Hi, we're going to build our own 450 W AC servo motor for robot joints. Two arm builders already buy components from us and want the motor too, about 20,000 a year off our own lines. It runs on a 200 V three-phase amplifier: 2.86 N m all day, 8.9 N m in bursts, and 4,000 rpm when lightly loaded. There's no fan, and the cells reach 40 °C. When the power goes it has to hold 5 N m; it parks the arm, it doesn't stop it. At switch-on it must know its angle and its turn count, even if the arm was moved with the cabinet off or the cable unplugged.

The joint casting exists. It takes a 130 mm square flange with a 110 h7 pilot, 5 mm high, and four M8 screws on a 145 mm circle, put in from the motor's side. The gear sits on a 16 mm shaft end, 17 to 42.5 mm ahead of the mounting face, with a 5 mm key and an M5 thread in the tip. It pushes 490 N sideways and 98 N along the shaft. Behind the face you have 175 mm. Everything but the connectors and what carries them stays inside the 130 square, and those may reach 95 mm above the axis. The arm carries the motor, so 6.5 kg at most. The harness exists too: a six-way power plug with 24 V for the holding function, in a hood on four M3 screws at 32.4 x 21.4 mm, and a ten-pin bayonet plug with 5 V, RS-485 and a 3.6 V backup line. IP67 with the plugs on, except at the shaft, where the reducer's grease must stay out. Fitters hoist it by M5 eyebolts.

Aim for a factory cost of 180 euros. Our depot must be able to change whatever holds the arm. In house we have machining, grinding, presses, moulding, winding and electronics; suppliers do all kinds of casting, forging, extrusion, sintering, sheet metal, welding, rubber, plating and printing.

The designer's answer:

## What the joint asks of the shaft

450 W at 2.86 N m means 1,500 rpm. The gear's 490 N acts at mid-key, 31.5 mm ahead of the face. The front bearing's centre lies 10.5 mm behind the face and the rear one's 116.5 mm behind, so the front carries 490 x 148/106 = 684 N and the rear 194 N. At the step from 16 to 22 mm the shaft sees 490 N x 14.5 mm, about 18 MPa.

The front bearing is 25 x 52 x 15, because the 22 mm seal track must pass through it. It locates the shaft, between a retainer and a circlip. The rear one, 17 x 40 x 12, floats under a wave washer of 115 N. That exceeds the 98 N thrust by 17 N, of which heat takes 121 mm x 11e-6 x 80 K x 105 N/mm = 11 N. Tolerances can take the rest, so the washer must be stronger to keep the bearings seated; circlip and retainer carry the thrust anyway.

## Five choices that set the layout

| Question | Chosen | Alternative, and why it loses |
|---|---|---|
| Stator | Twelve segments, each wound in the open | One-piece ring: a needle with 0.8 mm wire must work through a 1.9 mm slot mouth |
| Middle housing | Extruded frame between castings | One deep casting: 1° of draft over 40 mm is 0.7 mm a side to turn away, opening pores under the shrink fit |
| Holding | Spring-applied disc, two faces | One face: 5 N m needs 5/(0.35 x 0.0302) = 473 N of spring, more than the coil can pull at the worn gap |
| Rear bearing seat | Steel quill on the brake body | Aluminium seat: 40 mm x 11e-6 x 80 K adds 0.035 mm of play when hot |
| Turn count | Magnet and sensors on the backup line and a cell | Geared counter: it needs no battery, but more wheels and bearings, against the cost aim, where a backup cell is one bought part |

## Torque without a fan

Twelve slots and ten poles have a winding factor of 0.933. Eight poles give 0.866, so they need 8% more current and 16% more copper loss.

The bore is 68 mm and the stack 22.4 mm. Rated torque asks 2.86/(2π x 0.034² x 0.0224) = 18 kPa of shear in the gap; whether still air carries off the heat isn't shown yet. The gap is 0.7 mm outside the glass band that holds the magnets.

Each phase has four coils of 63 turns, about 22 m of 0.8 mm wire, or 0.76 ohm. I estimate 0.75 N m/A with hot magnets, so rated current is 3.8 A and the hot copper makes 3 x 3.8² x 0.76 x 1.48 = 49 W. Epoxy round the coils leads this to the frame and fills the 0.9 mm between neighbours.

The frame is shrunk on by 0.09 mm, about 54 MPa of hoop stress. Aluminium outgrows steel, so the grip is gone after some 68 K of warming. A 3 mm radial pin then bears the torque: 8.9 N m / 57.3 mm = 155 N.

## Holding the arm when the power goes

Six springs of 48 N press the armature on a lined disc that slides on a toothed hub. Two faces at 30.2 mm and a friction of 0.35 hold 288 x 2 x 0.35 x 0.0302 = 6.1 N m. After 0.2 mm of wear the springs give 280 N and the brake 5.9 N m.

The 24 V coil must also release it hot and at low voltage. I estimate a pull of 590 N at the new 0.2 mm gap and 310 N at 0.4 mm. The second figure sets the wear limit; the lining, 2 mm a side, does not.

## Knowing the angle at switch-on

A glass code disc on the shaft's tail runs through an optical fork. A magnet on the same hub lets the board count turns from the backup line or, with the cable off, from a 3.6 V cell of its own; on the line alone the count would be lost when the plug is pulled. The cell is 14.6 mm thick and lies on the board below the folded leads, which makes the cover 29 mm deep. Half of its 0.9 Ah is left for heat and age. The other half feeds 10 µA for 0.45 Ah / 10 µA = 45,000 hours, or five years, after which the depot changes the cell. A socket under a small cap takes a service battery when the cell is spent. Two dowels place the board and two pegs place the fork. A lip seal in the encoder plate keeps brake dust off the glass.

## Keeping water and grease out

O-rings of 1.5 mm cord sit in 1.15 mm glands at the four housing joints. Silicone sponge under the connectors is squeezed from 1.2 to 0.8 mm, and brass sleeves under the screws set that gap. The shaft gets a fluororubber lip seal, which rubs at 4.6 m/s at 4,000 rpm.

## Pieces, materials and processes

| Pieces | Material | Process, and what it asks |
|---|---|---|
| Front bracket, rear housing, encoder plate, cover | A380 | Die cast; draft, and 0.5 mm stock where turned |
| Frame | 6063-T6 | Extruded, sawn, bored; one constant section |
| Stator and rotor sheets | M270-35A | Stamped |
| Shaft, brake hub | 42CrMo4 | Turned; seats ground, teeth hobbed |
| Brake body | S235 | Turned with its quill in one chucking |
| Armature, brake plate | S235 | Stamped, ground flat |
| Disc carrier, lining | 430 stainless, phenolic (bakelite) | Stamped; lining hot pressed round it |
| Brake spacers | C10C | Cold headed, ground to length |
| Bearing retainer | DC01 | Stamped |
| Insulators, lead guard | PBT-GF30 V0 | Moulded |
| Battery cap | PC V0 | Moulded |
| Encoder hub | 6061-T6 | Turned |
| Gaskets | Foam (silicone sponge) | Die cut |
| Coil washer | Aramid paper | Die cut |
| Brake springs | Spring steel | Coiled |
| Connection board, encoder board | FR4 | Etched; parts placed by machine |

The cost aim decides the housings. Milled from solid, the front bracket alone starts as a 130 x 130 x 28.5 mm block of 1.3 kg. At 20,000 a year dies pay for themselves. Bearings, seals, springs for preload, magnets, code disc, fork, backup cell and connectors are bought.

## Leads that must not touch the rotor

Three phase leads rise from a ring-shaped board behind the stator, and two brake leads run forward over the brake's rim. Both sets end in keyed, latching plugs under the power receptacle. A moulded collar stops 0.8 mm short of the brake plate, and a 1.8 mm lead cannot slip through that.

## Building round the shaft, and getting the brake out again

1. Wind the segments, close the ring, solder the board, shrink on the frame, pin and pot.
2. Put the magnet core and the brake hub on the shaft. Press the front bearing, already in its bracket, on by its inner ring; fit the circlip.
3. Lower the stator over the rotor and drive four M6 screws from the front.
4. Build the brake, bolt it into the rear housing, plug in the leads, release the brake and turn the shaft until the disc slips over the hub's cone into its teeth. Four more M6 screws close the housing.
5. Press on the rear bearing; add washer, encoder plate, encoder, cover, then the oil seal and key.

Separate screws at each end let the front half stand finished before the rear goes on.

For service, the encoder comes off and a puller in the three plate-screw holes draws housing, brake and bearing together. The quill's floor, 0.5 mm clear in use, then pushes the bearing's inner ring directly.

## Check against the brief

| Target | Verdict |
|---|---|
| 2.86 N m continuous at 40 °C, no fan | To be tested: 49 W in copper plus about 10 W in the brake; iron and friction losses and the winding's temperature must be worked out first |
| 8.9 N m peak | To be tested, at about 13 A |
| 4,000 rpm on 200 V | Open: estimated back-EMF 181 V hot, 196 V cold, before the amplifier's own drop |
| Hold 5 N m | 5.9 N m worn, if friction is 0.35; friction to be tested |
| Angle and turns at switch-on | To be tested: with the cable off the backup cell feeds the turn count, for five years if the board draws no more than 10 µA and the heat takes no more than half of the charge. The cell's life in the heat still has to be worked out, and the board's circuit and turn sensors are not drawn |
| Flange, pilot, shaft end, plugs, eyebolts | Met: 130 mm square, pilot 110 x 5 mm, four 9 mm holes on 145 mm; 16 mm shaft end from 17 to 42.5 mm, 5 mm key, M5; hood threads at 32.4 x 21.4 mm; three M5 eyebolt threads. The plugs' pin order must still be compared with the harness |
| 490 N and 98 N | Met: 18 MPa in the shaft, tripled for the sharp step, is 54 MPa against some 300 MPa in fatigue; with thrust and preload the front bearing lasts (14 kN/0.81 kN)³ = 5,200 million turns |
| 175 mm behind the face | Met: 160.5 mm, with the backup cell inside |
| 95 mm above the axis | Met: 82.3 mm; the rest stays in the square |
| 6.5 kg | Met by estimate: 5.5 kg |
| IP67, grease kept out | To be tested |
| Brake changed at the depot | To be tested: the puller frees the brake, but the code disc's hub comes off first, and its 0.02 mm of play on the shaft, or the run-out of the refitted or new rear bearing, can spoil the disc's centring. So the depot gets the same microscope and fixture as the works: it fits a new hub and disc, centres the disc while the shaft turns, and stores the electrical zero again |
| 180 euros | Not costed, so the parts list must be priced before release; die castings, the extrusion and the gearless counter serve it |

Weak spots, the first two still open:
- At the wear limit the coil has only 310 N against 280 N of spring. It needs a stronger coil, or a wear limit at a smaller gap.
- A cold motor has almost no voltage left for torque at 4,000 rpm. It needs fewer turns, or field weakening; whether the amplifier can do that is for the buyer to say.
- The power side seals only with the plug's hood on.
- The brake's spline has 0.2 mm of play, 0.6° at the shaft.
- The front bearing's aluminium seat loosens when warm, so its ring is set in retaining compound.
- A burnt winding means a new stator and frame, because they are potted together.

design.py (build123d, millimetres) builds the pieces and their assembly, and ends with product, the parts list, where each made piece names the folder of its shop programs. Its other words: bodies: what moves as one, the first standing still; joins: how the copies of a body hold; joints: a tree, each at 0 in the pose drawn; after: joints that move first; flexible: thin and springy; stops: copies that meet at the end of a range; springs: their two ends; cables: drawn only; order: each copy with the way it comes from, and how far; show: about six seconds of the product at work; stands: false if it is held, hung or bolted down; mounted: what a wall, door or bench holds; part_of: the larger machine; in_place: wound, tied or threaded where it sits; yearly: how many are made in a year; spec: the ratings, loads, sizes and flows of such a product; drives: what moves each axis; tools: tool points with their payload. Part 1 of 3:

FILE: design.py
"""450 W AC servo motor for a robot joint, with holding brake and multi-turn absolute encoder.

Sizes are in the motor's frame: z runs along the shaft toward its keyed end, z = 0 is the
mounting face, y points to the connectors. MOTOR lays that frame on the floor.
"""
from functools import cache
from math import acos, cos, degrees, pi, radians, sin, sqrt, tan

from build123d import *


STOCK = 0.5  # left on castings where they are machined
LEAD_IN = 0.5
EDGE_BREAK = 0.3  # on the machined edges that a hand meets
SIDES = (0, 90, 180, 270)
PITCH = {2.5: 0.45, 3: 0.5, 4: 0.7, 5: 0.8, 6: 1.0}
CLEARANCE = {2.5: 2.9, 3: 3.4, 4: 4.5, 6: 6.6}
PIN_GRIP = 0.02  # dowel holes are reamed so much under size

# Stations along the shaft
FRAME_Z, FRAME_L, REAR_L, PLATE_L, COVER_L = -21.5, 30, 70, 10, 29
REAR_Z = FRAME_Z - FRAME_L
PLATE_Z = REAR_Z - REAR_L
COVER_Z = PLATE_Z - PLATE_L

# Front bracket; it mates with the joint by the 130 flange: pilot 110 h7, four M8 on PCD 145
FLANGE, FLANGE_T, FLANGE_CORNER = 130, 12, 20
HALF = FLANGE / 2
PILOT_R, PILOT_H, DISH_R, FLOOR_T = 55, 5, 50, 4
BOSS_R, BOSS_H = 30, 7
MOUNT_R, MOUNT_D, MOUNT_ANGLE = 72.5, 9, 45
JACK_R, JACK_ANGLE, JACK_M, JACK_DEPTH = 73, 36.7, 3, 5
EYE_Z, EYE_M, EYE_DEPTH, EYE_SINK, EYE_SIDES = -5, 5, 14.5, 7.6, (0, 90, 180)  # an eyebolt with a 13 shank seats
TIE_R, TIE_ANGLE, TIE_M, TIE_L = 68, 60, 6, 25  # the eight housing screws
NOTCH_W, NOTCH_DEPTH = 12, 7
CORNER_T, CORNER_RIM, RELIEF = 8.5, 2.5, (23.5, -1.2)  # hollows behind the corners and the seal
SEAL_R, SEAL_W = 21, 7
FRONT_BEARING, FRONT_BEARING_Z = (25, 52, 15), -3  # 6205, locates the shaft
HUB_Z = FRONT_BEARING_Z - FRONT_BEARING[2]
SEAT_PLAY = 0.02  # both bearing seats are H7
RETAINER_R, RETAINER_T, RETAINER_BORE, RETAINER_EAR, RETAINER_M = 29.7, 1.5, 45, 3.8, 3

# Frame
BARREL_R, LOBE_IN, LOBE_OUT, LOBE_TOP = 64.5, 27.6, 39, 64.7
LOBE_FIN, SLOT_DEPTH, GROOVE_DEPTH = 1.8, 8, 1.2
BEAD_X, BEAD_W, BEAD_TOP, LOBE_BLEND = 23, 2, 62.5, 2
SPIGOT_R, SPIGOT_L, SPIGOT_PLAY = 61, 5, 0.04  # the play with the stator in
SPIGOT_GROWTH = 0.05  # the stator swells both spigots, so they are turned so much smaller
CORD, GLAND_W, GLAND_DEPTH = 1.5, 2, 1.15  # O-rings and their glands
FRAME_LEDGE_R, FRAME_THREAD = 57, 14.5

# Rear housing, from its front face
WEB_T, WEB_HALF, WEB_BAND, LUG_L, LUG_IN = 5.5, 39.5, 0.5, 12.5, 26.3
STEP_Z, STEP_R, CUP_Z, CUP_WALL = -35.5, 63.9, -60.5, 4
FIN_PITCH, FIN_MIDDLE, FINS_A_SIDE, FIN_ROOT_R, FIN_TIP_R = 10, 6, 7, 56.5, 62.6
SECTOR_R, DUCT_R, RELIEF_R = 58.7, 61, 6.3
BOX_HALF, BOX_TOP, BOX_FRONT, BOX_REAR = 19.6, 75.5, -0.8, -29
BOX_Z = -15
HOOD_HOLES = [(x, BOX_Z + z) for x in (-16.2, 16.2) for z in (-10.7, 10.7)]  # M3, for the hood of the power plug
POWER_SCREWS = [(7, 6.7), (-7, -6.7)]
POWER_BASE, POWER_CORNER = (31, 20), 5
POWER_SLOT, POWER_SLOT_DEPTH = 5.6, 18  # the milled way of the receptacle
NECK_R = 42.5
NECK_BORE_R, NECK_SPIGOT_L, NECK_PLAY = 36.5, 3.2, 0.12
EAR_OUT, EAR_LOW, EAR_HIGH, EAR_SCREW = 43.5, 13, 26.2, (39.3, 22)
EAR_RIM, EAR_HOLLOW = 1.6, 3
REAR_BEARING, REAR_BEARING_Z, WASHER_GAP = (17, 40, 12), -110.5, 1.5  # sealed 6203, floats under a wave washer
QUILL_R, QUILL_PLAY = 22, 0.04  # the brake body's steel quill holds that bearing, and centres the brake and the encoder plate on it
WASHER_Z = REAR_BEARING_Z - REAR_BEARING[2] - WASHER_GAP
PLATE_SCREW_R, PLATE_SCREW_ANGLE, PLATE_FLOOR = 28.5, 60, 3

# Encoder cover, from its front face
COVER_FLANGE, COVER_R, COVER_END_R, COVER_WALL = 2.5, 38.8, 37.4, 2.2
PAD_LEFT, PAD_RIGHT, PAD_TOP, PAD_FRONT, PAD_REAR, PAD_Z = -18.5, 28.3, 45, -1.3, -24.6, -12.9
SIGNAL_X, SIGNAL_FLANGE, SIGNAL_SCREW, SIGNAL_GASKET_BORE = 16.5, 22.6, 8.8, 14
CAP_X, CAP_BASE, CAP_SCREW, CAP_T, CAP_H = -8, 20.6, 7.2, 1.7, 17.7
DOME_L, DOME_W, DOME_WALL, DOME_BLEND, BATTERY_HOLE = 21.6, 11.4, 1.5, 0.7, 7
GASKET_T, GASKET_SQUEEZED = 1.2, 0.8  # closed-cell silicone sponge, which takes little set when hot, squeezed by a third
GASKET_LAND = 2  # the width that seals round each window
SLEEVE, SLEEVE_PLAY = {2.5: (2.7, 3.5), 3: (3.2, 4.2)}, 0.1  # tinned brass sleeves carry the screws' load past flange and gasket
POWER_PINS, POWER_PITCH = 6, 4.25
LABEL = (34, 20.5, 0.15)
LABEL_Z = -37.2

# Shaft
END_D, END_Z, SHOULDER_D, SHOULDER_Z, END_M, END_DEPTH = 16, 42.5, 22, 17, 5, 12
KEY, KEY_L, KEY_DEPTH, KEYWAY = 5, 22, 3, 4.97  # DIN 6885; the keyway is P9
CLIP_D, CLIP_T = 23.9, 1.2  # DIN 471 groove
COLLAR_D, CORE_D, WAIST_D, NECK_D = 31, 28, 26, 21
TAIL_D, TAIL_Z, TAIL_M, TAIL_DEPTH = 10, -133.5, 3, 8
DUST_SEAL = (14, 20, 3)  # in the encoder plate: it keeps grease and the brake's dust from the code disc

# Stator and rotor: 12 slots, 10 poles, 0.78 N m/A (0.81 cold, 0.75 hot), 0.76 ohm a phase, 49 W in the copper when hot
SLOTS, POLES, SHEET, SHEETS = 12, 10, 0.35, 64
STACK = SHEET * SHEETS
STACK_Z = FRAME_Z - FRAME_L / 2  # its middle
STATOR_R, BORE_R, SHRINK = 58, 34, 0.09  # the frame grips up to 68 K of warming; beyond that the resin holds the ring, and the pin its torque
STATOR_PIN, STATOR_PIN_R, BACK_GROOVE = (3, 8), 56.3, (3.05, 2)  # under the label; it clocks the stator, and bears 155 N at peak torque
YOKE_X, SHOE_X, SHOE_HALF, TOOTH_HALF, TONGUE_R, TONGUE_AT = 51, 35.5, 7.9, 5, 1.2, 55.4
LINER, CAP_END, FLANGE_IN, FLANGE_OUT, FIRST_TOOTH = 1.1, 1.5, 6, 8.8, -120
PAPER = 0.08  # slot paper lies on the iron, under both halves of the bobbin and the joint between them
COIL_BUILD, WIRE, TURNS = (3.2, 4.4, 5.6), 0.8, 63
TAIL_AT = (47.5, 7.5)  # where a coil's two ends rise
ROTOR_R, MAGNET_T, MAGNET_ARC, BAND_T = 30, 3, 32, 0.3
RING_Z, RING_R, RING_BORE_R, BOARD_T = STACK_Z - STACK / 2 - FLANGE_OUT, 56.5, 34.5, 1.6
PHASE_PADS = {"U": -30, "V": -15, "W": 0}  # angles of the lead pads
PHASE_PAD_R, PHASE_HOLE, COIL_HOLE, PHASE_LEAD = 37.5, 1.5, 1.1, 1.8
RESIN_FRONT, RESIN_REAR = STACK_Z + STACK / 2 + FLANGE_OUT + 1, RING_Z - BOARD_T - 2.4  # it encases coils, board, solder joints and the roots of the leads
GUARD_R, GUARD_WALL, GUARD_RIM_R, GUARD_GAP = 33.2, 1.5, 36, 0.8  # a collar from the stator to the brake plate walls the leads off from rotor and hub

# Brake: 6 x 48 N on two faces at 30.3 mm, friction 0.35, hold 6.1 N m, and still the rated torque at a friction of 0.17.
# At 120 C and 21.6 V its coil pulls 590 N at the new gap of 0.2, and 310 N when wear has opened it to 0.4
BRAKE_Z, BRAKE_R, BRAKE_L, BRAKE_BORE_R = -106, 44, 24, 11
POLE_R, WELL_R, WELL_DEPTH, COIL_ROOM, LEAD_HOLE, LEAD_HEIGHT = 22, 32.5, 19, 0.75, 4, 7.5
COIL_WASHER_T, COIL_WASHER_PLAY = 0.25, 0.25  # aramid paper parts the coil from the steel floor of its well, as the resin does from the walls
BRAKE_PCR, BRAKE_ANGLE, SPACER_ANGLE, SPRING_ANGLE, SPRINGS = 37.5, 15, 75, 45, 6
SPRING_D, SPRING_WIRE, SPRING_COILS, SPRING_FREE, POCKET_D, POCKET_DEPTH = 7, 1, 6, 20.3, 7.5, 14
AIR_GAP, ARMATURE_T, ARMATURE_R, ARMATURE_BORE, BRAKE_PLATE_T, BRAKE_PLATE_BORE = 0.2, 4.8, 43.3, 24, 2.8, 42
CARRIER_T, CARRIER_R, LINING_T, LINING_R, LINING_BORE_R = 1.5, 31.3, 2, 33.3, 27  # the lining is moulded round the carrier's rim, then faced on both sides
CARRIER_NOTCHES, CARRIER_NOTCH = 8, 5  # they key it
DUST_BAND_T, DUST_BAND_LAP = 0.2, 4
SPACER_D, SPACER_BORE, GUIDE_PLAY, HEAD_NOTCH, HEAD_SINK = 7, 4.3, 0.2, 9, 1.2
MODULE, TEETH, BACKLASH, HUB_L, HUB_BORE = 1.5, 24, 0.15, 12, 22
HUB_NOSE_R, HUB_NOSE_L = 15.5, 2  # this cone finds a disc that lies 1.4 off centre
HUB_KEY, HUB_KEY_L, HUB_KEY_DEPTH = 6, 10, 3.5
POLE_Z = BRAKE_Z + BRAKE_L
DISC_Z = POLE_Z + AIR_GAP + ARMATURE_T
DISC_T = CARRIER_T + 2 * LINING_T
SPACER_L = AIR_GAP + ARMATURE_T + DISC_T
BRAKE_PLATE_Z = POLE_Z + SPACER_L
BRAKE_HUB_Z = DISC_Z + 0.9

# Encoder
CODE_R, CODE_T, CODE_Z, CODE_BORE = 20, 1, TAIL_Z, 14
CENTRING = 0.1  # room all round the seat, in which the disc is centred by its tracks
CODE_HUB_Z, CODE_HUB_R, CODE_HUB_L, CODE_FLANGE_R = -127.5, 7.5, 10.5, 12
CODE_PIN, CODE_PIN_Z, CODE_KEYWAY, CODE_KEYWAY_R = (2.5, 4), -129.6, 2.53, 3.3  # the hub's pin clocks it in a keyway of the tail
COUNT_MAGNET = (16, 9, 2)
BOARD_Z, BOARD_R, BOARD_HOLE, POST_R, POST_ANGLE = -140, 34, 8, 27.5, 90
DOWEL, DOWEL_ANGLES, DOWEL_SUNK, DOWEL_PLAY = (2.5, 8), (30, 150), 4.5, 0.03  # two dowels place the board, and two pegs the read head on it
HEAD_R, HEAD_SIZE, PEG_X, PEG_D = 18.5, (10, 10, 9), 3.5, 1.2  # read head, under the axis
SIGNAL_PLUG, BATTERY_PLUG, PLUG_PITCH = (13, 13), (CAP_X, 16), 1.25
CELL, CELL_Y, CELL_LIFT, CELL_TAG = (14.6, 25.2), -22, 0.7, 0.3  # the backup cell lies below the folded leads, and sets the cover's depth

MOTOR = Location((0, 0, HALF), (90, 0, 0))


def polar(r, angle):
    return r * cos(radians(angle)), r * sin(radians(angle))


def circle_of(r, count, first):
    return [polar(r, first + 360 / count * k) for k in range(count)]


def quartered(x, y):
    """A point and its three copies, a quarter turn apart."""
    return [(x, y), (-y, x), (-x, -y), (y, -x)]


def outline(points, plane=Plane.XY):
    """A sketch through corners (x, y), or (x, y, radius) where they are rounded."""
    if sum(a[0] * b[1] - b[0] * a[1] for a, b in zip(points, points[1:] + points[:1])) < 0:
        points = points[::-1]
    with BuildSketch() as sketch:
        Polygon(*[p[:2] for p in points], align=None)
        for x, y, radius in (p for p in points if len(p) == 3):
            fillet(sketch.vertices().sort_by_distance((x, y, 0))[0], radius)
    return plane * sketch.sketch


def section(points):
    """The half section (radius, z) of a round piece."""
    return outline(points, Plane.XZ)


def level(z):
    return Plane.XY.offset(z)


def roof(y):
    """A plane that looks up at height y; its sketch coordinates are x and -z."""
    return Plane((0, y, 0), x_dir=(1, 0, 0), z_dir=(0, 1, 0))


def rim_of(part, plane):
    """The outer edge of a piece's largest face in that plane."""
    faces = [face for face in part.faces().filter_by(plane) if abs(plane.to_local_coords(face.center()).Z) < 0.001]
    return max(faces, key=lambda face: face.area).outer_wire()


def drill_depth(m, depth):
    return depth + 3 * PITCH[m]


@cache
def tapped(m, depth, sink=0):
    """A blind tapped hole from z = 0 down, with its core hole, drill point and countersink."""
    core, floor = (m - PITCH[m]) / 2, -drill_depth(m, depth)
    mouth = [(sink / 2, 0), (m / 2, (m - sink) / 2)] if sink else [(m / 2, 0)]
    with BuildPart() as hole:
        revolve(section([(0, 0), *mouth, (m / 2, -depth), (core, -depth), (core, floor), (0, floor - core * tan(radians(20)))]), Axis.Z)
    return hole.part


def cored(d, depth):
    """What a tapered core pin leaves, from z = 0 down."""
    with BuildPart() as pin:
        Cone(d / 2 - depth * tan(radians(2.5)), d / 2, depth, align=(Align.CENTER, Align.CENTER, Align.MAX))
    return pin.part


def upward(x, y, z):
    return Location((x, y, z), (-90, 0, 0))


def rearward(x, y, z):
    return Location((x, y, z), (180, 0, 0))


TIES = circle_of(TIE_R, 4, TIE_ANGLE)
MOUNTS = circle_of(MOUNT_R, 4, MOUNT_ANGLE)
JACKS = circle_of(JACK_R, 4, JACK_ANGLE)
RETAINER_SCREWS = circle_of(RETAINER_R, 4, MOUNT_ANGLE)
BRAKE_SCREWS = circle_of(BRAKE_PCR, 3, BRAKE_ANGLE)
SPACERS = circle_of(BRAKE_PCR, 3, SPACER_ANGLE)
POCKETS = circle_of(BRAKE_PCR, SPRINGS, SPRING_ANGLE)
PLATE_SCREWS = circle_of(PLATE_SCREW_R, 3, PLATE_SCREW_ANGLE)
POSTS = circle_of(POST_R, 3, POST_ANGLE)
DOWELS = [polar(POST_R, angle) for angle in DOWEL_ANGLES]
PEGS = [(s * PEG_X, -HEAD_R) for s in (1, -1)]
EAR_SCREWS = quartered(*EAR_SCREW)
SIGNAL_SCREWS = [(SIGNAL_X + x, PAD_Z + z) for x, z in quartered(SIGNAL_SCREW, SIGNAL_SCREW)]
CAP_SCREWS = [(CAP_X + s * CAP_SCREW, PAD_Z + s * CAP_SCREW) for s in (1, -1)]
POWER_HOLES = [(x, BOX_Z + z) for x, z in POWER_SCREWS]
POWER_PIN_X = [POWER_PITCH * (k - (POWER_PINS - 1) / 2) for k in range(POWER_PINS)]
POWER_ROW = POWER_PITCH * (POWER_PINS - 1)
M3_DEPTH, M4_DEPTH, M2_5_DEPTH, CAP_DEPTH = 6.5, 8.5, 6.5, 5.3  # tapped lengths


# ---------------------------------------------------------------- housing

def corner_hollow():
    with BuildPart() as hollow:
        for z, draft in ((-FLANGE_T, 0), (-CORNER_T, 0.2)):
            near, far = LOBE_OUT + 0.3 + draft, HALF - CORNER_RIM - draft
            with BuildSketch(level(z)):
                add(outline([(near, near), (far, near, 1), (far, far, FLANGE_CORNER - CORNER_RIM - draft), (near, far, 1)]))
                Circle(BARREL_R + 0.1 + draft, mode=Mode.SUBTRACT)
        loft(ruled=True)
    return hollow.part


@cache
def front_bracket_hollows():
    """They thin the flange's corners and the blocks from behind."""
    back = FRAME_Z - STOCK
    with BuildPart() as hollows:
        with PolarLocations(0, 4):
            add(corner_hollow())
        with Locations(*[rearward(x, y, back) for x, y in TIES]):
            add(cored(CLEARANCE[TIE_M] - 0.4, -back - NOTCH_DEPTH))
        with Locations(*[rearward(-x, y, back) for x, y in circle_of(TIE_R - 0.5, 4, TIE_ANGLE + 0.7)]):
            add(cored(7, -back - 3))
        with Locations(*[rearward(x, y, -FLANGE_T) for x, y in quartered(1.7 - LOBE_IN, HALF - 3.6)]):
            add(cored(3, 6))
    return hollows.part


@cache
def front_bracket_casting():
    """As it leaves the die, which parts at the back of the flange."""
    back, hub, seat = FRAME_Z - STOCK, HUB_Z - STOCK, FRONT_BEARING[1] / 2
    with BuildPart() as casting:
        with BuildSketch(level(-FLANGE_T)):
            RectangleRounded(FLANGE, FLANGE, FLANGE_CORNER)
        extrude(amount=FLANGE_T + STOCK, taper=1)
        Cylinder(SPIGOT_R + 1, 3 * FLANGE_T, mode=Mode.SUBTRACT)
        # seal boss, dished face, pilot, barrel and bearing hub
        revolve(section([
            (SEAL_R - 0.4, BOSS_H), (BOSS_R, BOSS_H, 0.6), (BOSS_R + 0.4, 0, 2.5), (DISH_R - 0.4, 0, 2), (DISH_R, PILOT_H, 0.5),
            (PILOT_R + 0.4, PILOT_H), (PILOT_R + 0.6, STOCK, 0.8), (BARREL_R - 1, STOCK), (BARREL_R, -FLANGE_T), (BARREL_R - 0.25, back),
            (SPIGOT_R - 0.4, back), (SPIGOT_R - 1.1, -FLOOR_T, 1.5), (BOSS_R + 0.7, -FLOOR_T, 1.5), (BOSS_R, hub),
            (seat - 0.35, hub), (seat - 0.95, FRONT_BEARING_Z - STOCK, 0.5), (RELIEF[0], FRONT_BEARING_Z - STOCK),
            (RELIEF[0] - 0.2, RELIEF[1], 0.5), (SEAL_R - 2, RELIEF[1]), (SEAL_R - 2.1, STOCK), (SEAL_R - 0.8, STOCK)]), Axis.Z)
        # blocks and beads that carry on the lobes of the frame
        for angle in SIDES:
            plane = level(-FLANGE_T).rotated((0, 0, angle))
            for s in (-1, 1):
                extrude(outline([(s * LOBE_IN, 56), (s * (LOBE_OUT + 0.2), 48), (s * (LOBE_OUT + 0.2), HALF - 0.02, 1), (s * LOBE_IN, HALF - 0.02, 1)], plane),
                        amount=back + FLANGE_T, taper=1)
                extrude(outline([(s * (BEAD_X - 1.3), 58.5), (s * (BEAD_X + 1.3), 58), (s * (BEAD_X + 1.3), BEAD_TOP + 0.3, 0.8), (s * (BEAD_X - 1.3), BEAD_TOP + 0.3, 0.8)], plane),
                        amount=back + FLANGE_T, taper=1)
        # eight ribs, pads for the eyebolts and bosses for the retainer
        with BuildSketch(level(1 - FLOOR_T)):
            with PolarLocations(45.5, 8):
                Rectangle(34, 3.6)
        extrude(amount=-8, taper=3)
        with BuildSketch(level(1 - FLOOR_T)):
            with PolarLocations(53.7, 4):
                RectangleRounded(18, 9.2, 2)
        extrude(amount=-6.2, taper=3)
        with Locations(*[(x, y, 1 - FLOOR_T) for x, y in RETAINER_SCREWS]):
            Cone(RETAINER_EAR - 0.2, RETAINER_EAR + 0.4, 1 - FLOOR_T - hub, align=(Align.CENTER, Align.CENTER, Align.MAX))
        # notches for the heads of the housing screws
        for angle in SIDES:
            with BuildSketch(level(-NOTCH_DEPTH).rotated((0, 0, angle))):
                with Locations((TIES[0][0], TIES[0][1] + 6)):
                    SlotCenterToCenter(12, NOTCH_W - 0.5, rotation=90)
            extrude(amount=NOTCH_DEPTH + 1, taper=-2.5, mode=Mode.SUBTRACT)
        # cored leads of the mounting holes
        with Locations(*[(x, y, -FLANGE_T) for x, y in MOUNTS]):
            Cone(MOUNT_D / 2 - 0.9, MOUNT_D / 2 - 0.25, FLANGE_T + STOCK, align=(Align.CENTER, Align.CENTER, Align.MIN), mode=Mode.SUBTRACT)
        add(front_bracket_hollows(), mode=Mode.SUBTRACT)
    return casting.part


# Turned contours (radius, z), each in the order in which it is cut
BRACKET_FACE = [(PILOT_R - LEAD_IN, PILOT_H), (PILOT_R, PILOT_H - LEAD_IN), (PILOT_R, 0), (85, 0)]
BRACKET_SEAL_BORE = [(SEAL_R + LEAD_IN, BOSS_H), (SEAL_R, BOSS_H - LEAD_IN), (SEAL_R, BOSS_H - SEAL_W), (SEAL_R - 1.5, BOSS_H - SEAL_W), (SEAL_R - 1.5, -2)]
BRACKET_SPIGOT_BORE = [(SPIGOT_R + LEAD_IN, FRAME_Z), (SPIGOT_R, FRAME_Z + 1), (SPIGOT_R, FRAME_Z + SPIGOT_L + 0.5), (SPIGOT_R - 1.5, FRAME_Z + SPIGOT_L + 0.5)]
FRONT_SEAT_R, REAR_SEAT_R = (FRONT_BEARING[1] + SEAT_PLAY) / 2, (REAR_BEARING[1] + SEAT_PLAY) / 2
BRACKET_BEARING_BORE = [(FRONT_SEAT_R + LEAD_IN, HUB_Z), (FRONT_SEAT_R, HUB_Z + LEAD_IN), (FRONT_SEAT_R, FRONT_BEARING_Z), (RELIEF[0] - 1, FRONT_BEARING_Z)]


@cache
def make_front_bracket():
    with BuildPart() as bracket:
        add(front_bracket_casting())
        revolve(section([*BRACKET_FACE, (85, BOSS_H), (PILOT_R - LEAD_IN, BOSS_H)]), Axis.Z, mode=Mode.SUBTRACT)
        revolve(section([(0, BOSS_H), *BRACKET_SEAL_BORE, (0, -2)]), Axis.Z, mode=Mode.SUBTRACT)
        revolve(section([(85, FRAME_Z), *BRACKET_SPIGOT_BORE, (SPIGOT_R - 1.5, FRAME_Z - 2), (85, FRAME_Z - 2)]), Axis.Z, mode=Mode.SUBTRACT)
        revolve(section([(36, HUB_Z - 2), (36, HUB_Z), *BRACKET_BEARING_BORE, (0, FRONT_BEARING_Z), (0, HUB_Z - 2)]), Axis.Z, mode=Mode.SUBTRACT)
        chamfer(rim_of(bracket.part, Plane.XY).edges(), EDGE_BREAK)
        with Locations(*MOUNTS, *[rearward(x, y, -CORNER_T) for x, y in MOUNTS]):
            CounterSinkHole(MOUNT_D / 2, MOUNT_D / 2 + EDGE_BREAK, CORNER_T, 90)
        with Locations(*TIES):
            Hole(CLEARANCE[TIE_M] / 2)
        with Locations(*JACKS):
            add(tapped(JACK_M, JACK_DEPTH, JACK_M + 2 * EDGE_BREAK), mode=Mode.SUBTRACT)
        with Locations(*[rearward(x, y, HUB_Z) for x, y in RETAINER_SCREWS]):
            add(tapped(RETAINER_M, 8), mode=Mode.SUBTRACT)
        with Locations(*[Rot(0, 0, angle - 90) * upward(0, HALF, EYE_Z) for angle in EYE_SIDES]):
            add(tapped(EYE_M, EYE_DEPTH, EYE_SINK), mode=Mode.SUBTRACT)
    return bracket.part


@cache
def frame_profile():
    """The extruded section: a barrel with four finned lobes and four grooved ones that take the screws."""
    gap = (LOBE_OUT - LOBE_IN - 3 * LOBE_FIN) / 2
    middle = (LOBE_IN + LOBE_OUT) / 2
    with BuildSketch() as profile:
        with PolarLocations(0, 4):
            with Locations((-middle, LOBE_TOP), (middle, LOBE_TOP)):
                RectangleRounded(LOBE_OUT - LOBE_IN, 18, 0.6, align=(Align.CENTER, Align.MAX))
            with Locations((-BEAD_X, BEAD_TOP), (BEAD_X, BEAD_TOP)):
                RectangleRounded(BEAD_W, 5, 0.6, align=(Align.CENTER, Align.MAX))
            for side, depth in ((-1, SLOT_DEPTH), (1, GROOVE_DEPTH)):
                with Locations(*[(side * middle + s * (gap + LOBE_FIN) / 2, LOBE_TOP - depth) for s in (-1, 1)]):
                    RectangleRounded(gap, 12, 0.8, align=(Align.CENTER, Align.MIN), mode=Mode.SUBTRACT)
        Circle(BARREL_R)
        fillet([v for v in profile.vertices() if abs(Vector(v).length - BARREL_R) < 0.01 and abs(min(abs(v.X), abs(v.Y)) - LOBE_OUT) < 0.01], LOBE_BLEND)
        Circle(FRAME_LEDGE_R - STOCK, mode=Mode.SUBTRACT)
    return profile.sketch


def frame_spigot(z, way):
    """The turned end of the frame whose shoulder lies at z, with its O-ring groove."""
    r, land = SPIGOT_R - (SPIGOT_PLAY + SPIGOT_GROWTH) / 2, (SPIGOT_L - GLAND_W) / 2
    floor = SPIGOT_R - GLAND_DEPTH - SPIGOT_GROWTH / 2
    return [(a, z + way * b) for a, b in [(r - LEAD_IN, SPIGOT_L), (r, SPIGOT_L - LEAD_IN), (r, land + GLAND_W), (floor, land + GLAND_W), (floor, land), (r, land), (r, 0), (78, 0)]]


FRAME_BORE = [(STATOR_R + LEAD_IN, -FRAME_L - SPIGOT_L), (STATOR_R - SHRINK / 2, -FRAME_L - SPIGOT_L + 1), (STATOR_R - SHRINK / 2, (STACK - FRAME_L) / 2),
              (FRAME_LEDGE_R, (STACK - FRAME_L) / 2), (FRAME_LEDGE_R, SPIGOT_L)]


@cache
def make_frame():
    with BuildPart() as frame:
        extrude(level(SPIGOT_L) * frame_profile(), amount=FRAME_L + 2 * SPIGOT_L, dir=(0, 0, -1))
        for z, way in ((0, 1), (-FRAME_L, -1)):
            revolve(section([*frame_spigot(z, way), (78, z + way * SPIGOT_L)]), Axis.Z, mode=Mode.SUBTRACT)
        revolve(section([(0, FRAME_BORE[0][1]), *FRAME_BORE, (0, SPIGOT_L)]), Axis.Z, mode=Mode.SUBTRACT)
        with Locations(*TIES):
            Hole((TIE_M - PITCH[TIE_M]) / 2)
        with Locations(*[(x, y, z) for x, y in TIES for z in (-FRAME_THREAD / 2, FRAME_THREAD / 2 - FRAME_L)]):
            Cylinder(TIE_M / 2, FRAME_THREAD, mode=Mode.SUBTRACT)
        with Locations(upward(0, BARREL_R, -FRAME_L / 2)):
            Hole((STATOR_PIN[0] - PIN_GRIP) / 2, STATOR_PIN[1])
    return frame.part


def eared(z, less=0.0):
    """The outline of the encoder's three pieces: a disc with four ears set like a pinwheel."""
    with BuildSketch(level(z)) as sketch:
        Circle(NECK_R - less)
        with PolarLocations(0, 4):
            with Locations((EAR_OUT - less, (EAR_LOW + EAR_HIGH) / 2)):
                RectangleRounded(18 - 2 * less, EAR_HIGH - EAR_LOW - 2 * less, 2.5 - less, align=(Align.MAX, Align.CENTER))
    return sketch.sketch


def ear_hollows(z, depth):
    """Pockets in the four ears, outside the O-ring."""
    with BuildPart() as hollows:
        with BuildSketch(level(z)) as sketch:
            with PolarLocations(0, 4):
                with Locations((EAR_OUT - EAR_RIM, (EAR_LOW + EAR_HIGH) / 2)):
                    Rectangle(15, EAR_HIGH - EAR_LOW - 2 * EAR_RIM, align=(Align.MAX, Align.CENTER))
            Circle(NECK_BORE_R + GLAND_W + EAR_RIM, mode=Mode.SUBTRACT)
            fillet(sketch.vertices(), 1.2)
        extrude(amount=depth, taper=3)
    return hollows.part


def wedge(z, inner, outer, start, end):
    """A sector of a ring between two angles."""
    with BuildSketch(level(z)) as sketch:
        with BuildLine():
            ThreePointArc(polar(outer, start), polar(outer, (start + end) / 2), polar(outer, end))
            ThreePointArc(polar(inner, start), polar(inner, (start + end) / 2), polar(inner, end))
            for angle in (start, end):
                Line(polar(inner, angle), polar(outer, angle))
        make_face()
    return sketch.sketch


@cache
def cooling_fin():
    """It tapers to the rear, and its root blends into the cup."""
    rows = ((STEP_Z + 0.5, FIN_ROOT_R + 0.9, STEP_R - 0.05, 5, 3.8), (CUP_Z + 1.5, FIN_ROOT_R, FIN_TIP_R, 4, 2.8), (CUP_Z, FIN_ROOT_R - 0.3, FIN_TIP_R - 1.2, 3.8, 2.6))
    with BuildPart() as fin:
        sections = []
        for z, cup, r, root, tip in rows:
            flank = [(cup - 1.2, root / 2 + 2), (cup - 0.5, root / 2 + 2), (cup + 0.4, root / 2 - 0.15, 1.8), (r, tip / 2, 1)]
            sections.append(outline(flank + [(p[0], -p[1], *p[2:]) for p in flank[::-1]], level(z)))
        loft(sections, ruled=True)
    return fin.part


BRAKE_SEAT_Z = BRAKE_Z - REAR_Z
REAR_ROOM = [(SPIGOT_R - 0.4, STOCK), (SPIGOT_R - 1.4, STEP_Z + CUP_WALL, 2), (FIN_ROOT_R - 2.8, STEP_Z + CUP_WALL, 1),
             (FIN_ROOT_R - 3.7, CUP_Z + CUP_WALL, 2)]


@cache
def rear_housing_casting():
    """As it leaves the die, which parts at the back of the square web; a slide forms the top of the box."""
    back, seat, bore = -REAR_L - STOCK, BRAKE_SEAT_Z + STOCK, QUILL_R
    span = FIN_PITCH * (FINS_A_SIDE - 1) / 2
    with BuildPart() as casting:
        # web with its corners cut away for the mounting bolts
        with BuildSketch(level(-WEB_T)):
            RectangleRounded(FLANGE, 2 * WEB_HALF, 1.2)
            RectangleRounded(2 * WEB_HALF, FLANGE, 1.2)
            Circle(BARREL_R + WEB_BAND)
        extrude(amount=WEB_T + STOCK, taper=1.5)
        # barrel and cup
        revolve(section([(0, -WEB_T), (BARREL_R, -WEB_T), (STEP_R, STEP_Z), (FIN_ROOT_R + 0.9, STEP_Z), (FIN_ROOT_R, CUP_Z, 1), (0, CUP_Z)]), Axis.Z)
        # smooth sectors, the duct for the brake's leads, and four groups of fins
        for angle in SIDES:
            start = angle + FIN_MIDDLE + span
            loft([wedge(z, FIN_ROOT_R - 2, r, start, start + 90 - 2 * span) for z, r in ((STEP_Z + 0.5, SECTOR_R + 1), (CUP_Z, SECTOR_R))])
        duct = 90 + FIN_MIDDLE
        loft([wedge(z, NECK_R - 2, r, duct - half, duct + half) for z, r, half in ((STEP_Z + 0.5, DUCT_R + 1, FIN_PITCH + 0.8), (CUP_Z - 3, DUCT_R, FIN_PITCH))])
        for angle in SIDES:
            with PolarLocations(0, FINS_A_SIDE, angle + FIN_MIDDLE - span, 2 * span, endpoint=True):
                add(cooling_fin())
        # neck
        extrude(eared(CUP_Z + 0.5, -0.25), amount=back - CUP_Z - 0.5, taper=1.5)
        # lugs; the upper one runs into the box
        for angle in SIDES:
            inner = LUG_IN if angle else BOX_HALF - 2
            extrude(outline([(inner, 52), (WEB_HALF, 48), (WEB_HALF, HALF, 1.2), (inner, HALF, 1.2)], level(-WEB_T).rotated((0, 0, angle))), amount=WEB_T - LUG_L, taper=1.5)
        # connector box
        extrude(outline([(-BOX_HALF, WEB_T), (-BOX_HALF + 0.15, -BOX_FRONT, 1.2), (BOX_HALF - 0.15, -BOX_FRONT, 1.2), (BOX_HALF, WEB_T),
                         (BOX_HALF - 0.45, -BOX_REAR, 1.2), (-BOX_HALF + 0.45, -BOX_REAR, 1.2)], roof(BOX_TOP + STOCK)), amount=-18)
        # the room for the brake, and the duct's channel
        revolve(section([(0, STOCK), *REAR_ROOM, (bore + 4.2, CUP_Z + CUP_WALL, 1), (bore + 4, seat), (bore - 0.35, seat), (bore - 0.95, back), (0, back)]), Axis.Z, mode=Mode.SUBTRACT)
        loft([wedge(z, 50, r, duct - half, duct + half) for z, r, half in ((STEP_Z + CUP_WALL + 1, DUCT_R - 3, 9), (CUP_Z + CUP_WALL + 2, DUCT_R - 4, 8))], mode=Mode.SUBTRACT)
        # reliefs for the key behind each lug, and the wall that backs them
        for x, y in TIES:
            with Locations((x, y, STEP_Z + CUP_WALL - 0.5)):
                add(relief_backing(x, y))
            with Locations((x, y, -LUG_L)):
                Cone(RELIEF_R + 0.7, RELIEF_R, 26, align=(Align.CENTER, Align.CENTER, Align.MAX), mode=Mode.SUBTRACT)
        # pocket in the neck, bosses for the brake and the encoder plate
        revolve(section([(bore + 3.3, back), (bore + 3.8, CUP_Z, 1), (NECK_BORE_R - 1, CUP_Z, 1), (NECK_BORE_R - 0.4, back)]), Axis.Z, mode=Mode.SUBTRACT)
        with Locations(*[(x, y, CUP_Z + 1) for x, y in PLATE_SCREWS]):
            Cone(4, 4.5, CUP_Z + 1 - back, align=(Align.CENTER, Align.CENTER, Align.MAX))
        with Locations(*[(x, y, CUP_Z + 1) for x, y in BRAKE_SCREWS]):
            Cone(4, 4.3, 6.8, align=(Align.CENTER, Align.CENTER, Align.MAX))
            Cone(4.6, 4.2, seat - CUP_Z - 1, align=(Align.CENTER, Align.CENTER, Align.MIN))
        add([box_window(), ear_hollows(back, 3 * EAR_HOLLOW), lug_holes()], mode=Mode.SUBTRACT)
    return casting.part


def relief_backing(x, y):
    """A bead inside the barrel behind the relief at (x, y), from the step toward the front."""
    with BuildPart() as bead:
        Cone(RELIEF_R + 4.2, RELIEF_R + 3.2, 22, align=(Align.CENTER, Align.CENTER, Align.MIN))
        with Locations((-x, -y)):
            Cylinder(SPIGOT_R + 1, 60, mode=Mode.INTERSECT)
    return bead.part


def lug_holes():
    with BuildPart() as holes:
        with Locations(*[(x, y, STOCK) for x, y in TIES]):
            add(cored(CLEARANCE[TIE_M] - 0.4, LUG_L + STOCK))
    return holes.part


def window_outline(foot, eyes, m):
    """It lies a land's width inside the foot of a receptacle and its sleeves."""
    with BuildSketch() as sketch:
        offset(foot, -GASKET_LAND, kind=Kind.INTERSECTION)
        with Locations(*eyes):
            Circle(eye(m) / 2 + GASKET_LAND, mode=Mode.SUBTRACT)
        fillet(sketch.vertices(), 0.9)
    return sketch.sketch


@cache
def box_window():
    """The way from the receptacle down into the housing, and the leads of the tapped holes round it."""
    with BuildPart() as window:
        extrude(roof(BOX_TOP + STOCK) * Pos(0, -BOX_Z) * window_outline(power_base_outline(), POWER_EYES, 3), amount=-20, taper=2)
        with Locations(*[upward(x, BOX_TOP + STOCK, z) for x, z in POWER_HOLES + HOOD_HOLES]):
            add(cored(2.6, 7.8))
    return window.part


def gland(z, way):
    """A bore for an encoder spigot, entered at z, with the O-ring's gland at its mouth."""
    return [(r, z + way * d) for r, d in [(NECK_BORE_R + GLAND_W, 0), (NECK_BORE_R + GLAND_W, GLAND_DEPTH), (NECK_BORE_R, GLAND_DEPTH),
                                          (NECK_BORE_R, NECK_SPIGOT_L + 0.4), (NECK_BORE_R - 1.2, NECK_SPIGOT_L + 0.4)]]


REAR_SPIGOT_BORE = [(r, FRAME_Z - z) for r, z in BRACKET_SPIGOT_BORE]
QUILL_BORE = [(QUILL_R + LEAD_IN, BRAKE_SEAT_Z), (QUILL_R, BRAKE_SEAT_Z - LEAD_IN), (QUILL_R, -REAR_L)]


@cache
def make_rear_housing():
    with BuildPart() as housing:
        add(rear_housing_casting())
        revolve(section([(80, 0), *REAR_SPIGOT_BORE, (SPIGOT_R - 1.5, 2), (80, 2)]), Axis.Z, mode=Mode.SUBTRACT)
        revolve(section([(45, BRAKE_SEAT_Z + 2), (45, BRAKE_SEAT_Z), *QUILL_BORE, (55, -REAR_L), (55, -REAR_L - 2), (0, -REAR_L - 2), (0, BRAKE_SEAT_Z + 2)]), Axis.Z, mode=Mode.SUBTRACT)
        revolve(section([*gland(-REAR_L, 1), (NECK_BORE_R - 1.2, -REAR_L)]), Axis.Z, mode=Mode.SUBTRACT)
        with Locations((0, BOX_TOP + 1, BOX_Z)):
            Box(50, 2, 40, mode=Mode.SUBTRACT)
        for plane in (Plane.XY, roof(BOX_TOP)):
            chamfer(rim_of(housing.part, plane).edges(), EDGE_BREAK)
        with BuildSketch(roof(BOX_TOP)):
            with Locations((0, -BOX_Z)):
                SlotCenterToCenter(POWER_ROW, POWER_SLOT)
        extrude(amount=-POWER_SLOT_DEPTH, mode=Mode.SUBTRACT)
        with Locations(*[(x, y, -LUG_L / 2) for x, y in TIES]):
            Cylinder(CLEARANCE[TIE_M] / 2, LUG_L, mode=Mode.SUBTRACT)
        with Locations(*[(x, y, BRAKE_SEAT_Z) for x, y in BRAKE_SCREWS], *[rearward(x, y, -REAR_L) for x, y in PLATE_SCREWS]):
            add(tapped(4, M4_DEPTH), mode=Mode.SUBTRACT)
        for holes, sink in ((HOOD_HOLES, 3.6), (POWER_HOLES, 0)):
            with Locations(*[upward(x, BOX_TOP, z) for x, z in holes]):
                add(tapped(3, M3_DEPTH, sink), mode=Mode.SUBTRACT)
    return housing.part


POST_Z, PILOT_Z, DUST_SEAL_R = BOARD_Z - PLATE_Z, WASHER_Z - PLATE_Z, DUST_SEAL[1] / 2
DUST_SEAL_Z, PLATE_HOLE_R, DOWEL_DEPTH = PILOT_Z - DUST_SEAL[2], CODE_HUB_R + 1, DOWEL_SUNK + 0.5


@cache
def plate_hollow():
    """The cast leads of the quill's pilot and the dust seal's seat."""
    with BuildPart() as hollow:
        revolve(section([(0, 1), (QUILL_R - 0.3, 1), (QUILL_R - 0.6, PILOT_Z + STOCK, 0.5), (DUST_SEAL_R - 0.3, PILOT_Z + STOCK), (DUST_SEAL_R - 0.55, DUST_SEAL_Z + STOCK, 0.4),
                         (0, DUST_SEAL_Z + STOCK)]), Axis.Z)
    return hollow.part


@cache
def encoder_plate_casting():
    """As it leaves the die, which parts at its front shoulder."""
    inner, lip = NECK_BORE_R - 3, -PLATE_L - NECK_SPIGOT_L
    with BuildPart() as casting:
        extrude(eared(STOCK, -0.15), amount=-PLATE_L - 2 * STOCK, taper=1.5)
        revolve(section([(inner + 0.2, NECK_SPIGOT_L + STOCK), (NECK_BORE_R + 0.4, NECK_SPIGOT_L + STOCK), (NECK_BORE_R + 0.6, 0), (NECK_BORE_R + 0.6, -PLATE_L),
                         (NECK_BORE_R + 0.4, lip - STOCK), (inner, lip - STOCK), (inner - 0.4, 0)]), Axis.Z)
        # the room for the code disc, round a raised middle and the seal's boss
        revolve(section([(0, 0), (PLATE_HOLE_R - 0.3, 0), (PLATE_HOLE_R + 0.1, DUST_SEAL_Z - 1.2), (DUST_SEAL_R + 2, DUST_SEAL_Z - 1.2), (DUST_SEAL_R + 3.2, DUST_SEAL_Z),
                         (QUILL_R + 2.3, DUST_SEAL_Z, 1.5), (QUILL_R + 2.6, -PLATE_FLOOR, 0.4), (inner - 0.2, -PLATE_FLOOR, 1), (inner + 0.4, lip - 1), (0, lip - 1)]), Axis.Z, mode=Mode.SUBTRACT)
        for spots, r in ((POSTS, 3), (DOWELS, 2.6)):
            with Locations(*[(x, y, -1) for x, y in spots]):
                Cone(r, r + 0.7, -1 - POST_Z + STOCK, align=(Align.CENTER, Align.CENTER, Align.MAX))
        add([plate_hollow(), ear_hollows(STOCK, -EAR_HOLLOW)], mode=Mode.SUBTRACT)
    return casting.part


def plate_spigot(z, way):
    r = NECK_BORE_R - NECK_PLAY / 2
    return [(r - LEAD_IN, z + way * NECK_SPIGOT_L), (r, z + way * (NECK_SPIGOT_L - LEAD_IN)), (r, z), (53, z)]


PLATE_RECESS = [(NECK_BORE_R - 2.5, NECK_SPIGOT_L), (NECK_BORE_R - 2.5, 0), (QUILL_R + 0.3, 0), (QUILL_R, -0.3), (QUILL_R, PILOT_Z),
                (DUST_SEAL_R + 0.3, PILOT_Z), (DUST_SEAL_R, PILOT_Z - 0.3), (DUST_SEAL_R, DUST_SEAL_Z), (PLATE_HOLE_R - 1, DUST_SEAL_Z)]


@cache
def make_encoder_plate():
    with BuildPart() as plate:
        add(encoder_plate_casting())
        revolve(section([*PLATE_RECESS[::-1], *plate_spigot(0, 1), (53, 6), (PLATE_HOLE_R - 1, 6)]), Axis.Z, mode=Mode.SUBTRACT)
        rim = plate_spigot(-PLATE_L, -1)
        revolve(section([(20, POST_Z), (POST_R + 4, POST_Z), (POST_R + 4, rim[0][1]), *rim, (53, POST_Z - 2), (20, POST_Z - 2)]), Axis.Z, mode=Mode.SUBTRACT)
        with Locations(*PLATE_SCREWS):
            Hole(CLEARANCE[4] / 2)
        with Locations(*[rearward(x, y, -PLATE_L) for x, y in EAR_SCREWS]):
            add(tapped(3, M3_DEPTH), mode=Mode.SUBTRACT)
        with Locations(*[rearward(x, y, POST_Z) for x, y in POSTS]):
            add(tapped(2.5, M2_5_DEPTH), mode=Mode.SUBTRACT)
        with Locations(*[rearward(x, y, POST_Z) for x, y in DOWELS]):
            Hole((DOWEL[0] - PIN_GRIP) / 2, DOWEL_DEPTH)
            Hole(DOWEL[0] / 2 - 0.1, DOWEL_DEPTH + 1)
    return plate.part


COVER_ROOM = [(NECK_BORE_R - 0.2, STOCK), (NECK_BORE_R - 1.2, COVER_WALL - COVER_L, 1.5), (0, COVER_WALL - COVER_L)]


@cache
def pad_openings():
    """The ways from the receptacle and the battery socket down into the cover."""
    window = window_outline(outline(quartered(SIGNAL_FLANGE / 2, SIGNAL_FLANGE / 2)), SIGNAL_EYES, 2.5)
    with BuildPart() as openings:
        extrude(roof(PAD_TOP + STOCK) * Pos(SIGNAL_X, -PAD_Z) * window, amount=-22, taper=2)
        with Locations(upward(CAP_X, PAD_TOP + STOCK, PAD_Z)):
            add(cored(BATTERY_HOLE - 0.6, 14))
        # two blind hollows under the cap thin the pad
        with BuildSketch(roof(PAD_TOP + STOCK)):
            with Locations(*[(CAP_X + s * 6.9, s * 2.5 - PAD_Z) for s in (1, -1)]):
                SlotOverall(11.8, 2.8, rotation=90)
        extrude(amount=-6.5, taper=3)
    return openings.part


@cache
def encoder_cover_casting():
    """As it leaves the die, which parts at the back of its flange; a slide forms the top of the pad."""
    with BuildPart() as casting:
        extrude(eared(-COVER_FLANGE), amount=COVER_FLANGE + STOCK, taper=2)
        revolve(section([(0, -COVER_FLANGE), (COVER_R, -COVER_FLANGE), (COVER_END_R, -COVER_L, 1), (0, -COVER_L)]), Axis.Z)
        extrude(outline([(PAD_LEFT, -PAD_FRONT, 1), (PAD_RIGHT + 0.2, -PAD_FRONT, 1), (PAD_RIGHT - 0.2, -PAD_REAR, 1.5), (PAD_LEFT + 0.4, -PAD_REAR, 1.5)],
                        roof(PAD_TOP + STOCK)), amount=-22.5)
        revolve(section([(0, STOCK), *COVER_ROOM]), Axis.Z, mode=Mode.SUBTRACT)
        add(pad_openings(), mode=Mode.SUBTRACT)
    return casting.part


@cache
def make_encoder_cover():
    with BuildPart() as cover:
        add(encoder_cover_casting())
        revolve(section([(53, 0), *gland(0, -1), (NECK_BORE_R - 1.2, 2), (53, 2)]), Axis.Z, mode=Mode.SUBTRACT)
        with Locations((0, PAD_TOP + 1, PAD_Z)):
            Box(70, 2, 30, mode=Mode.SUBTRACT)
        with Locations(*[(x, y, -COVER_FLANGE / 2) for x, y in EAR_SCREWS]):
            Cylinder(CLEARANCE[3] / 2, COVER_FLANGE, mode=Mode.SUBTRACT)
        for holes, depth in ((SIGNAL_SCREWS, M2_5_DEPTH), (CAP_SCREWS, CAP_DEPTH)):
            with Locations(*[upward(x, PAD_TOP, z) for x, z in holes]):
                add(tapped(2.5, depth), mode=Mode.SUBTRACT)
        with Locations(upward(CAP_X, PAD_TOP, PAD_Z)):
            Cylinder(BATTERY_HOLE / 2, 28, mode=Mode.SUBTRACT)
    return cover.part


def plate_of(sketch, thickness):
    """A flat piece that stands on z = 0."""
    with BuildPart() as plate:
        extrude(sketch, amount=thickness, dir=(0, 0, 1))
    return plate.part


def ring_of(inner, outer, length):
    with BuildPart() as ring:
        revolve(section([(inner, 0), (outer, 0), (outer, length), (inner, length)]), Axis.Z)
    return ring.part


def retainer_outline():
    with BuildSketch() as sketch:
        Circle(RETAINER_R - 0.7)
        with Locations(*RETAINER_SCREWS):
            Circle(RETAINER_EAR)
        fillet([v for v in sketch.vertices() if abs(Vector(v).length - RETAINER_R + 0.7) < 0.01 and abs(v.Y) > 1], 2)
        Circle(RETAINER_BORE / 2, mode=Mode.SUBTRACT)
        with Locations(*RETAINER_SCREWS):
            Circle(CLEARANCE[RETAINER_M] / 2, mode=Mode.SUBTRACT)
    return sketch.sketch


def make_bearing_retainer():
    return plate_of(retainer_outline(), RETAINER_T)


CAP_EYES, SIGNAL_EYES, POWER_EYES = [(CAP_SCREW, -CAP_SCREW), (-CAP_SCREW, CAP_SCREW)], quartered(SIGNAL_SCREW, SIGNAL_SCREW), [(x, -z) for x, z in POWER_SCREWS]


def eye(m):
    """The width of a hole or notch for a screw's sleeve."""
    return SLEEVE[m][1] + SLEEVE_PLAY


def make_sleeve(m, flange):
    return ring_of(SLEEVE[m][0] / 2, SLEEVE[m][1] / 2, GASKET_SQUEEZED + flange)


def make_battery_cap():
    with BuildPart() as cap:
        with BuildSketch():
            RectangleRounded(CAP_BASE, CAP_BASE, 2)
        extrude(amount=CAP_T, taper=2)
        add(dome(0))
        fillet(cap.faces().filter_by(Plane.XY).sort_by(Axis.Z)[1].inner_wires()[0].edges(), DOME_BLEND)
        add(dome(DOME_WALL), mode=Mode.SUBTRACT)
        with Locations(*CAP_EYES):
            Hole(eye(2.5) / 2)
    return cap.part


def dome(wall):
    with BuildPart() as shape:
        for z, length, width in ((0, DOME_L + 0.4, DOME_W + 0.2), (CAP_H - wall, DOME_L - 4.2, DOME_W - 2)):
            with BuildSketch(level(z)):
                SlotOverall(length - 2 * wall, width - 2 * wall, rotation=45)
        loft(ruled=True)
        fillet(shape.edges().group_by(Axis.Z)[-1], 3.4 - wall)
    return shape.part


def power_base_outline():
    """The foot of the power receptacle."""
    with BuildSketch() as sketch:
        Rectangle(*POWER_BASE)
        chamfer(sketch.vertices(), POWER_CORNER)
    return sketch.sketch


def power_gasket_outline():
    with BuildSketch() as sketch:
        add(power_base_outline())
        SlotCenterToCenter(POWER_ROW, POWER_SLOT - 0.2, mode=Mode.SUBTRACT)
        with Locations(*[(x, 1.5 * y) for x, y in POWER_EYES]):
            SlotCenterToCenter(POWER_SCREWS[0][1], eye(3), rotation=90, mode=Mode.SUBTRACT)
    return sketch.sketch


def square_gasket_outline(side, bore, screws):
    with BuildSketch() as sketch:
        RectangleRounded(side, side, 2)
        Circle(bore / 2, mode=Mode.SUBTRACT)
        for x, y in screws:
            with Locations((1.5 * x, 1.5 * y)):
                SlotCenterToCenter(sqrt(2) * abs(x), eye(2.5), rotation=45 if x * y > 0 else -45, mode=Mode.SUBTRACT)
    return sketch.sketch

def signal_gasket_outline():
    return square_gasket_outline(SIGNAL_FLANGE, SIGNAL_GASKET_BORE, SIGNAL_EYES)


def cap_gasket_outline():
    return square_gasket_outline(CAP_BASE, BATTERY_HOLE + 1.5, CAP_EYES)


def make_power_gasket():
    return plate_of(power_gasket_outline(), GASKET_T)


def make_signal_gasket():
    return plate_of(signal_gasket_outline(), GASKET_T)


def make_cap_gasket():
    return plate_of(cap_gasket_outline(), GASKET_T)


# ---------------------------------------------------------------- stator

def stator_outline():
    """One tooth with its share of the yoke; tongue and groove join it to its neighbours."""
    half = 180 / SLOTS
    with BuildSketch() as sketch:
        side = [(SHOE_X - 4, SHOE_HALF), (SHOE_X, SHOE_HALF, 0.3), (SHOE_X, TOOTH_HALF, 0.3), (YOKE_X, TOOTH_HALF, 0.3), (YOKE_X, YOKE_X * tan(radians(half))), polar(STATOR_R + 4, half)]
        add(outline(side + [(p[0], -p[1], *p[2:]) for p in side[::-1]]))
        Circle(STATOR_R, mode=Mode.INTERSECT)
        Circle(BORE_R, mode=Mode.SUBTRACT)
        with Locations(polar(TONGUE_AT, half)):
            Circle(TONGUE_R)
        with Locations(polar(TONGUE_AT, -half)):
            Circle(TONGUE_R + 0.02, mode=Mode.SUBTRACT)
        with Locations((STATOR_R, 0)):
            RectangleRounded(2 * BACK_GROOVE[1], BACK_GROOVE[0], 0.3, mode=Mode.SUBTRACT)
    return sketch.sketch


def make_stator_lamination():
    return plate_of(stator_outline(), SHEET)


INSULATOR_DRAFT, INSULATOR_IN, INSULATOR_OUT = 0.55, 9.4, 12.9


def liner_outline(side, near, far):
    """The lining of one flank of the slot, between two distances from the iron."""
    x0, x1, y, shoe, yoke = SHOE_X, YOKE_X, TOOTH_HALF, INSULATOR_IN, INSULATOR_OUT
    corners = [(x0 + near, y + near, 0.4), (x0 + near, shoe), (x0 + far, shoe), (x0 + far, y + far, 0.3), (x1 - far, y + far, 0.3), (x1 - far, yoke), (x1 - near, yoke), (x1 - near, y + near, 0.4)]
    return outline([(p[0], side * p[1], *p[2:]) for p in corners])


def make_slot_paper():
    """A creased strip, about the middle of the stack."""
    with BuildPart() as paper:
        extrude(liner_outline(1, 0, PAPER), amount=STACK / 2, both=True)
    return paper.part


def make_insulator():
    """Half of a tooth's bobbin; z = 0 is the end of the stack."""
    x0, x1, y = SHOE_X, YOKE_X, TOOTH_HALF
    with BuildPart() as insulator:
        for side in (1, -1):
            extrude(liner_outline(side, PAPER, LINER), amount=0.1 - STACK / 2, taper=INSULATOR_DRAFT)
        for start, end, half, height in ((x0, x0 + LINER, INSULATOR_IN, FLANGE_IN), (x1 - LINER, x1 + 0.3, INSULATOR_OUT, FLANGE_OUT)):
            extrude(outline([(start, -half), (end, -half), (end, half), (start, half)]), amount=height, taper=INSULATOR_DRAFT)
        # the saddle over the tooth's end, rounded for the wire
        extrude(outline([(-y - LINER, 0), (y + LINER, 0), (y + LINER - 0.05, CAP_END, 1.2), (0.05 - y - LINER, CAP_END, 1.2)], Plane.YZ.offset(x0 + 0.5)), amount=x1 - x0 - 1)
    return insulator.part


@cache
def winding():
    """The room that a coil takes, about the middle of the stack: three tiers, and both ends rising to the rear."""
    start, tier = SHOE_X + LINER, (YOKE_X - SHOE_X - 2 * LINER) / len(COIL_BUILD)
    wide, long = 2 * (TOOTH_HALF + LINER), STACK + 2 * CAP_END
    with BuildPart() as room:
        for k, build in enumerate(COIL_BUILD):
            with BuildSketch(Plane.YZ.offset(start + k * tier)):
                RectangleRounded(wide + 2 * build, long + 2 * build, 1.1 + build)
            extrude(amount=tier)
        with BuildSketch(level(-long / 2 - 2)):
            with Locations(*[(TAIL_AT[0], s * TAIL_AT[1]) for s in (1, -1)]):
                Circle(WIRE / 2)
        extrude(amount=CAP_END + 2 - FLANGE_OUT - BOARD_T - 0.8)
    return room.part


def make_coil():
    """Its turns lie round the bobbin."""
    with BuildPart() as coil:
        add(winding())
        with BuildSketch(Plane.YZ):
            RectangleRounded(2 * (TOOTH_HALF + LINER), STACK + 2 * CAP_END, 1.1)
        extrude(amount=STATOR_R, mode=Mode.SUBTRACT)
    return coil.part


TOOTH_ANGLES = [FIRST_TOOTH + 360 / SLOTS * k for k in range(SLOTS)]
COIL_ENDS = [[tuple(Vector(TAIL_AT[0], s * TAIL_AT[1]).rotate(Axis.Z, angle))[:2] for s in (-1, 1)] for angle in TOOTH_ANGLES]


def make_connection_board():
    with BuildPart() as board:
        with BuildSketch():
            Circle(RING_R)
            Circle(RING_BORE_R, mode=Mode.SUBTRACT)
            with Locations(*[end for pair in COIL_ENDS for end in pair]):
                Circle(COIL_HOLE / 2, mode=Mode.SUBTRACT)
            with Locations(*[polar(PHASE_PAD_R, angle) for angle in PHASE_PADS.values()]):
                Circle(PHASE_HOLE / 2, mode=Mode.SUBTRACT)
        extrude(amount=BOARD_T)
    return board.part


GUARD_Z = RING_Z - BOARD_T


def make_lead_guard():
    """Its pilot stands in the connection board and its rim in the resin; z = 0 is the board's rear face."""
    end, bore, pilot = BRAKE_PLATE_Z + BRAKE_PLATE_T + GUARD_GAP - GUARD_Z, GUARD_R - GUARD_WALL, RING_BORE_R - 0.3
    with BuildPart() as guard:
        revolve(section([(bore, 0), (pilot - GUARD_WALL, 0), (pilot - GUARD_WALL + 0.05, BOARD_T), (pilot - 0.35, BOARD_T), (pilot - 0.03, BOARD_T - 0.5), (pilot, 0), (GUARD_RIM_R, 0),
                         (GUARD_RIM_R - 0.05, -GUARD_WALL, 0.4), (GUARD_R + 0.05, -GUARD_WALL, 0.6), (GUARD_R - 0.1, end, 0.4), (bore + 0.15, end, 0.4)]), Axis.Z)
    return guard.part


def wound_tooth():
    """The room that a tooth's shoe, bobbin and coil take."""
    with BuildPart() as tooth:
        add(winding())
        for start, end, half, height in ((BORE_R - 2, SHOE_X, SHOE_HALF, 0), (SHOE_X, SHOE_X + LINER, INSULATOR_IN, FLANGE_IN), (YOKE_X - LINER, YOKE_X + 0.4, INSULATOR_OUT, FLANGE_OUT)):
            with Locations((start, 0, 0)):
                Box(end - start, 2 * half, STACK + 2 * height, align=(Align.MIN, Align.CENTER, Align.CENTER))
    return tooth.part


def make_stator_potting():
    """Resin, poured under vacuum between the frame and a mandrel: it fixes the turns, parts the phases and leads their heat to the frame."""
    bore, seat = RING_BORE_R, STATOR_R - SHRINK / 2
    with BuildPart() as resin:
        revolve(section([(bore, RESIN_FRONT), (FRAME_LEDGE_R, RESIN_FRONT), (FRAME_LEDGE_R, CORE_FRONT), (YOKE_X + 3, CORE_FRONT), (YOKE_X + 3, CORE_REAR), (seat, CORE_REAR),
                         (seat, RESIN_REAR), (bore, RESIN_REAR), (bore, GUARD_Z - GUARD_WALL), (GUARD_RIM_R, GUARD_Z - GUARD_WALL), (GUARD_RIM_R, GUARD_Z),
                         (RING_R, GUARD_Z), (RING_R, RING_Z), (bore, RING_Z)]), Axis.Z)
        with BuildSketch(level(CORE_REAR)):  # the yoke
            Circle(STATOR_R)
            RegularPolygon(YOKE_X, SLOTS, major_radius=False, rotation=FIRST_TOOTH + 180 / SLOTS, mode=Mode.SUBTRACT)
        extrude(amount=STACK, mode=Mode.SUBTRACT)
        with Locations((0, 0, STACK_Z)), PolarLocations(0, SLOTS, FIRST_TOOTH):
            add(wound_tooth(), mode=Mode.SUBTRACT)
        with Locations(*[(*polar(PHASE_PAD_R, angle), GUARD_Z) for angle in PHASE_PADS.values()]):
            Hole(PHASE_LEAD / 2, GUARD_Z - RESIN_REAR)
    return resin.part


# ---------------------------------------------------------------- rotor

CORE_FRONT, CORE_REAR = STACK_Z + STACK / 2, STACK_Z - STACK / 2
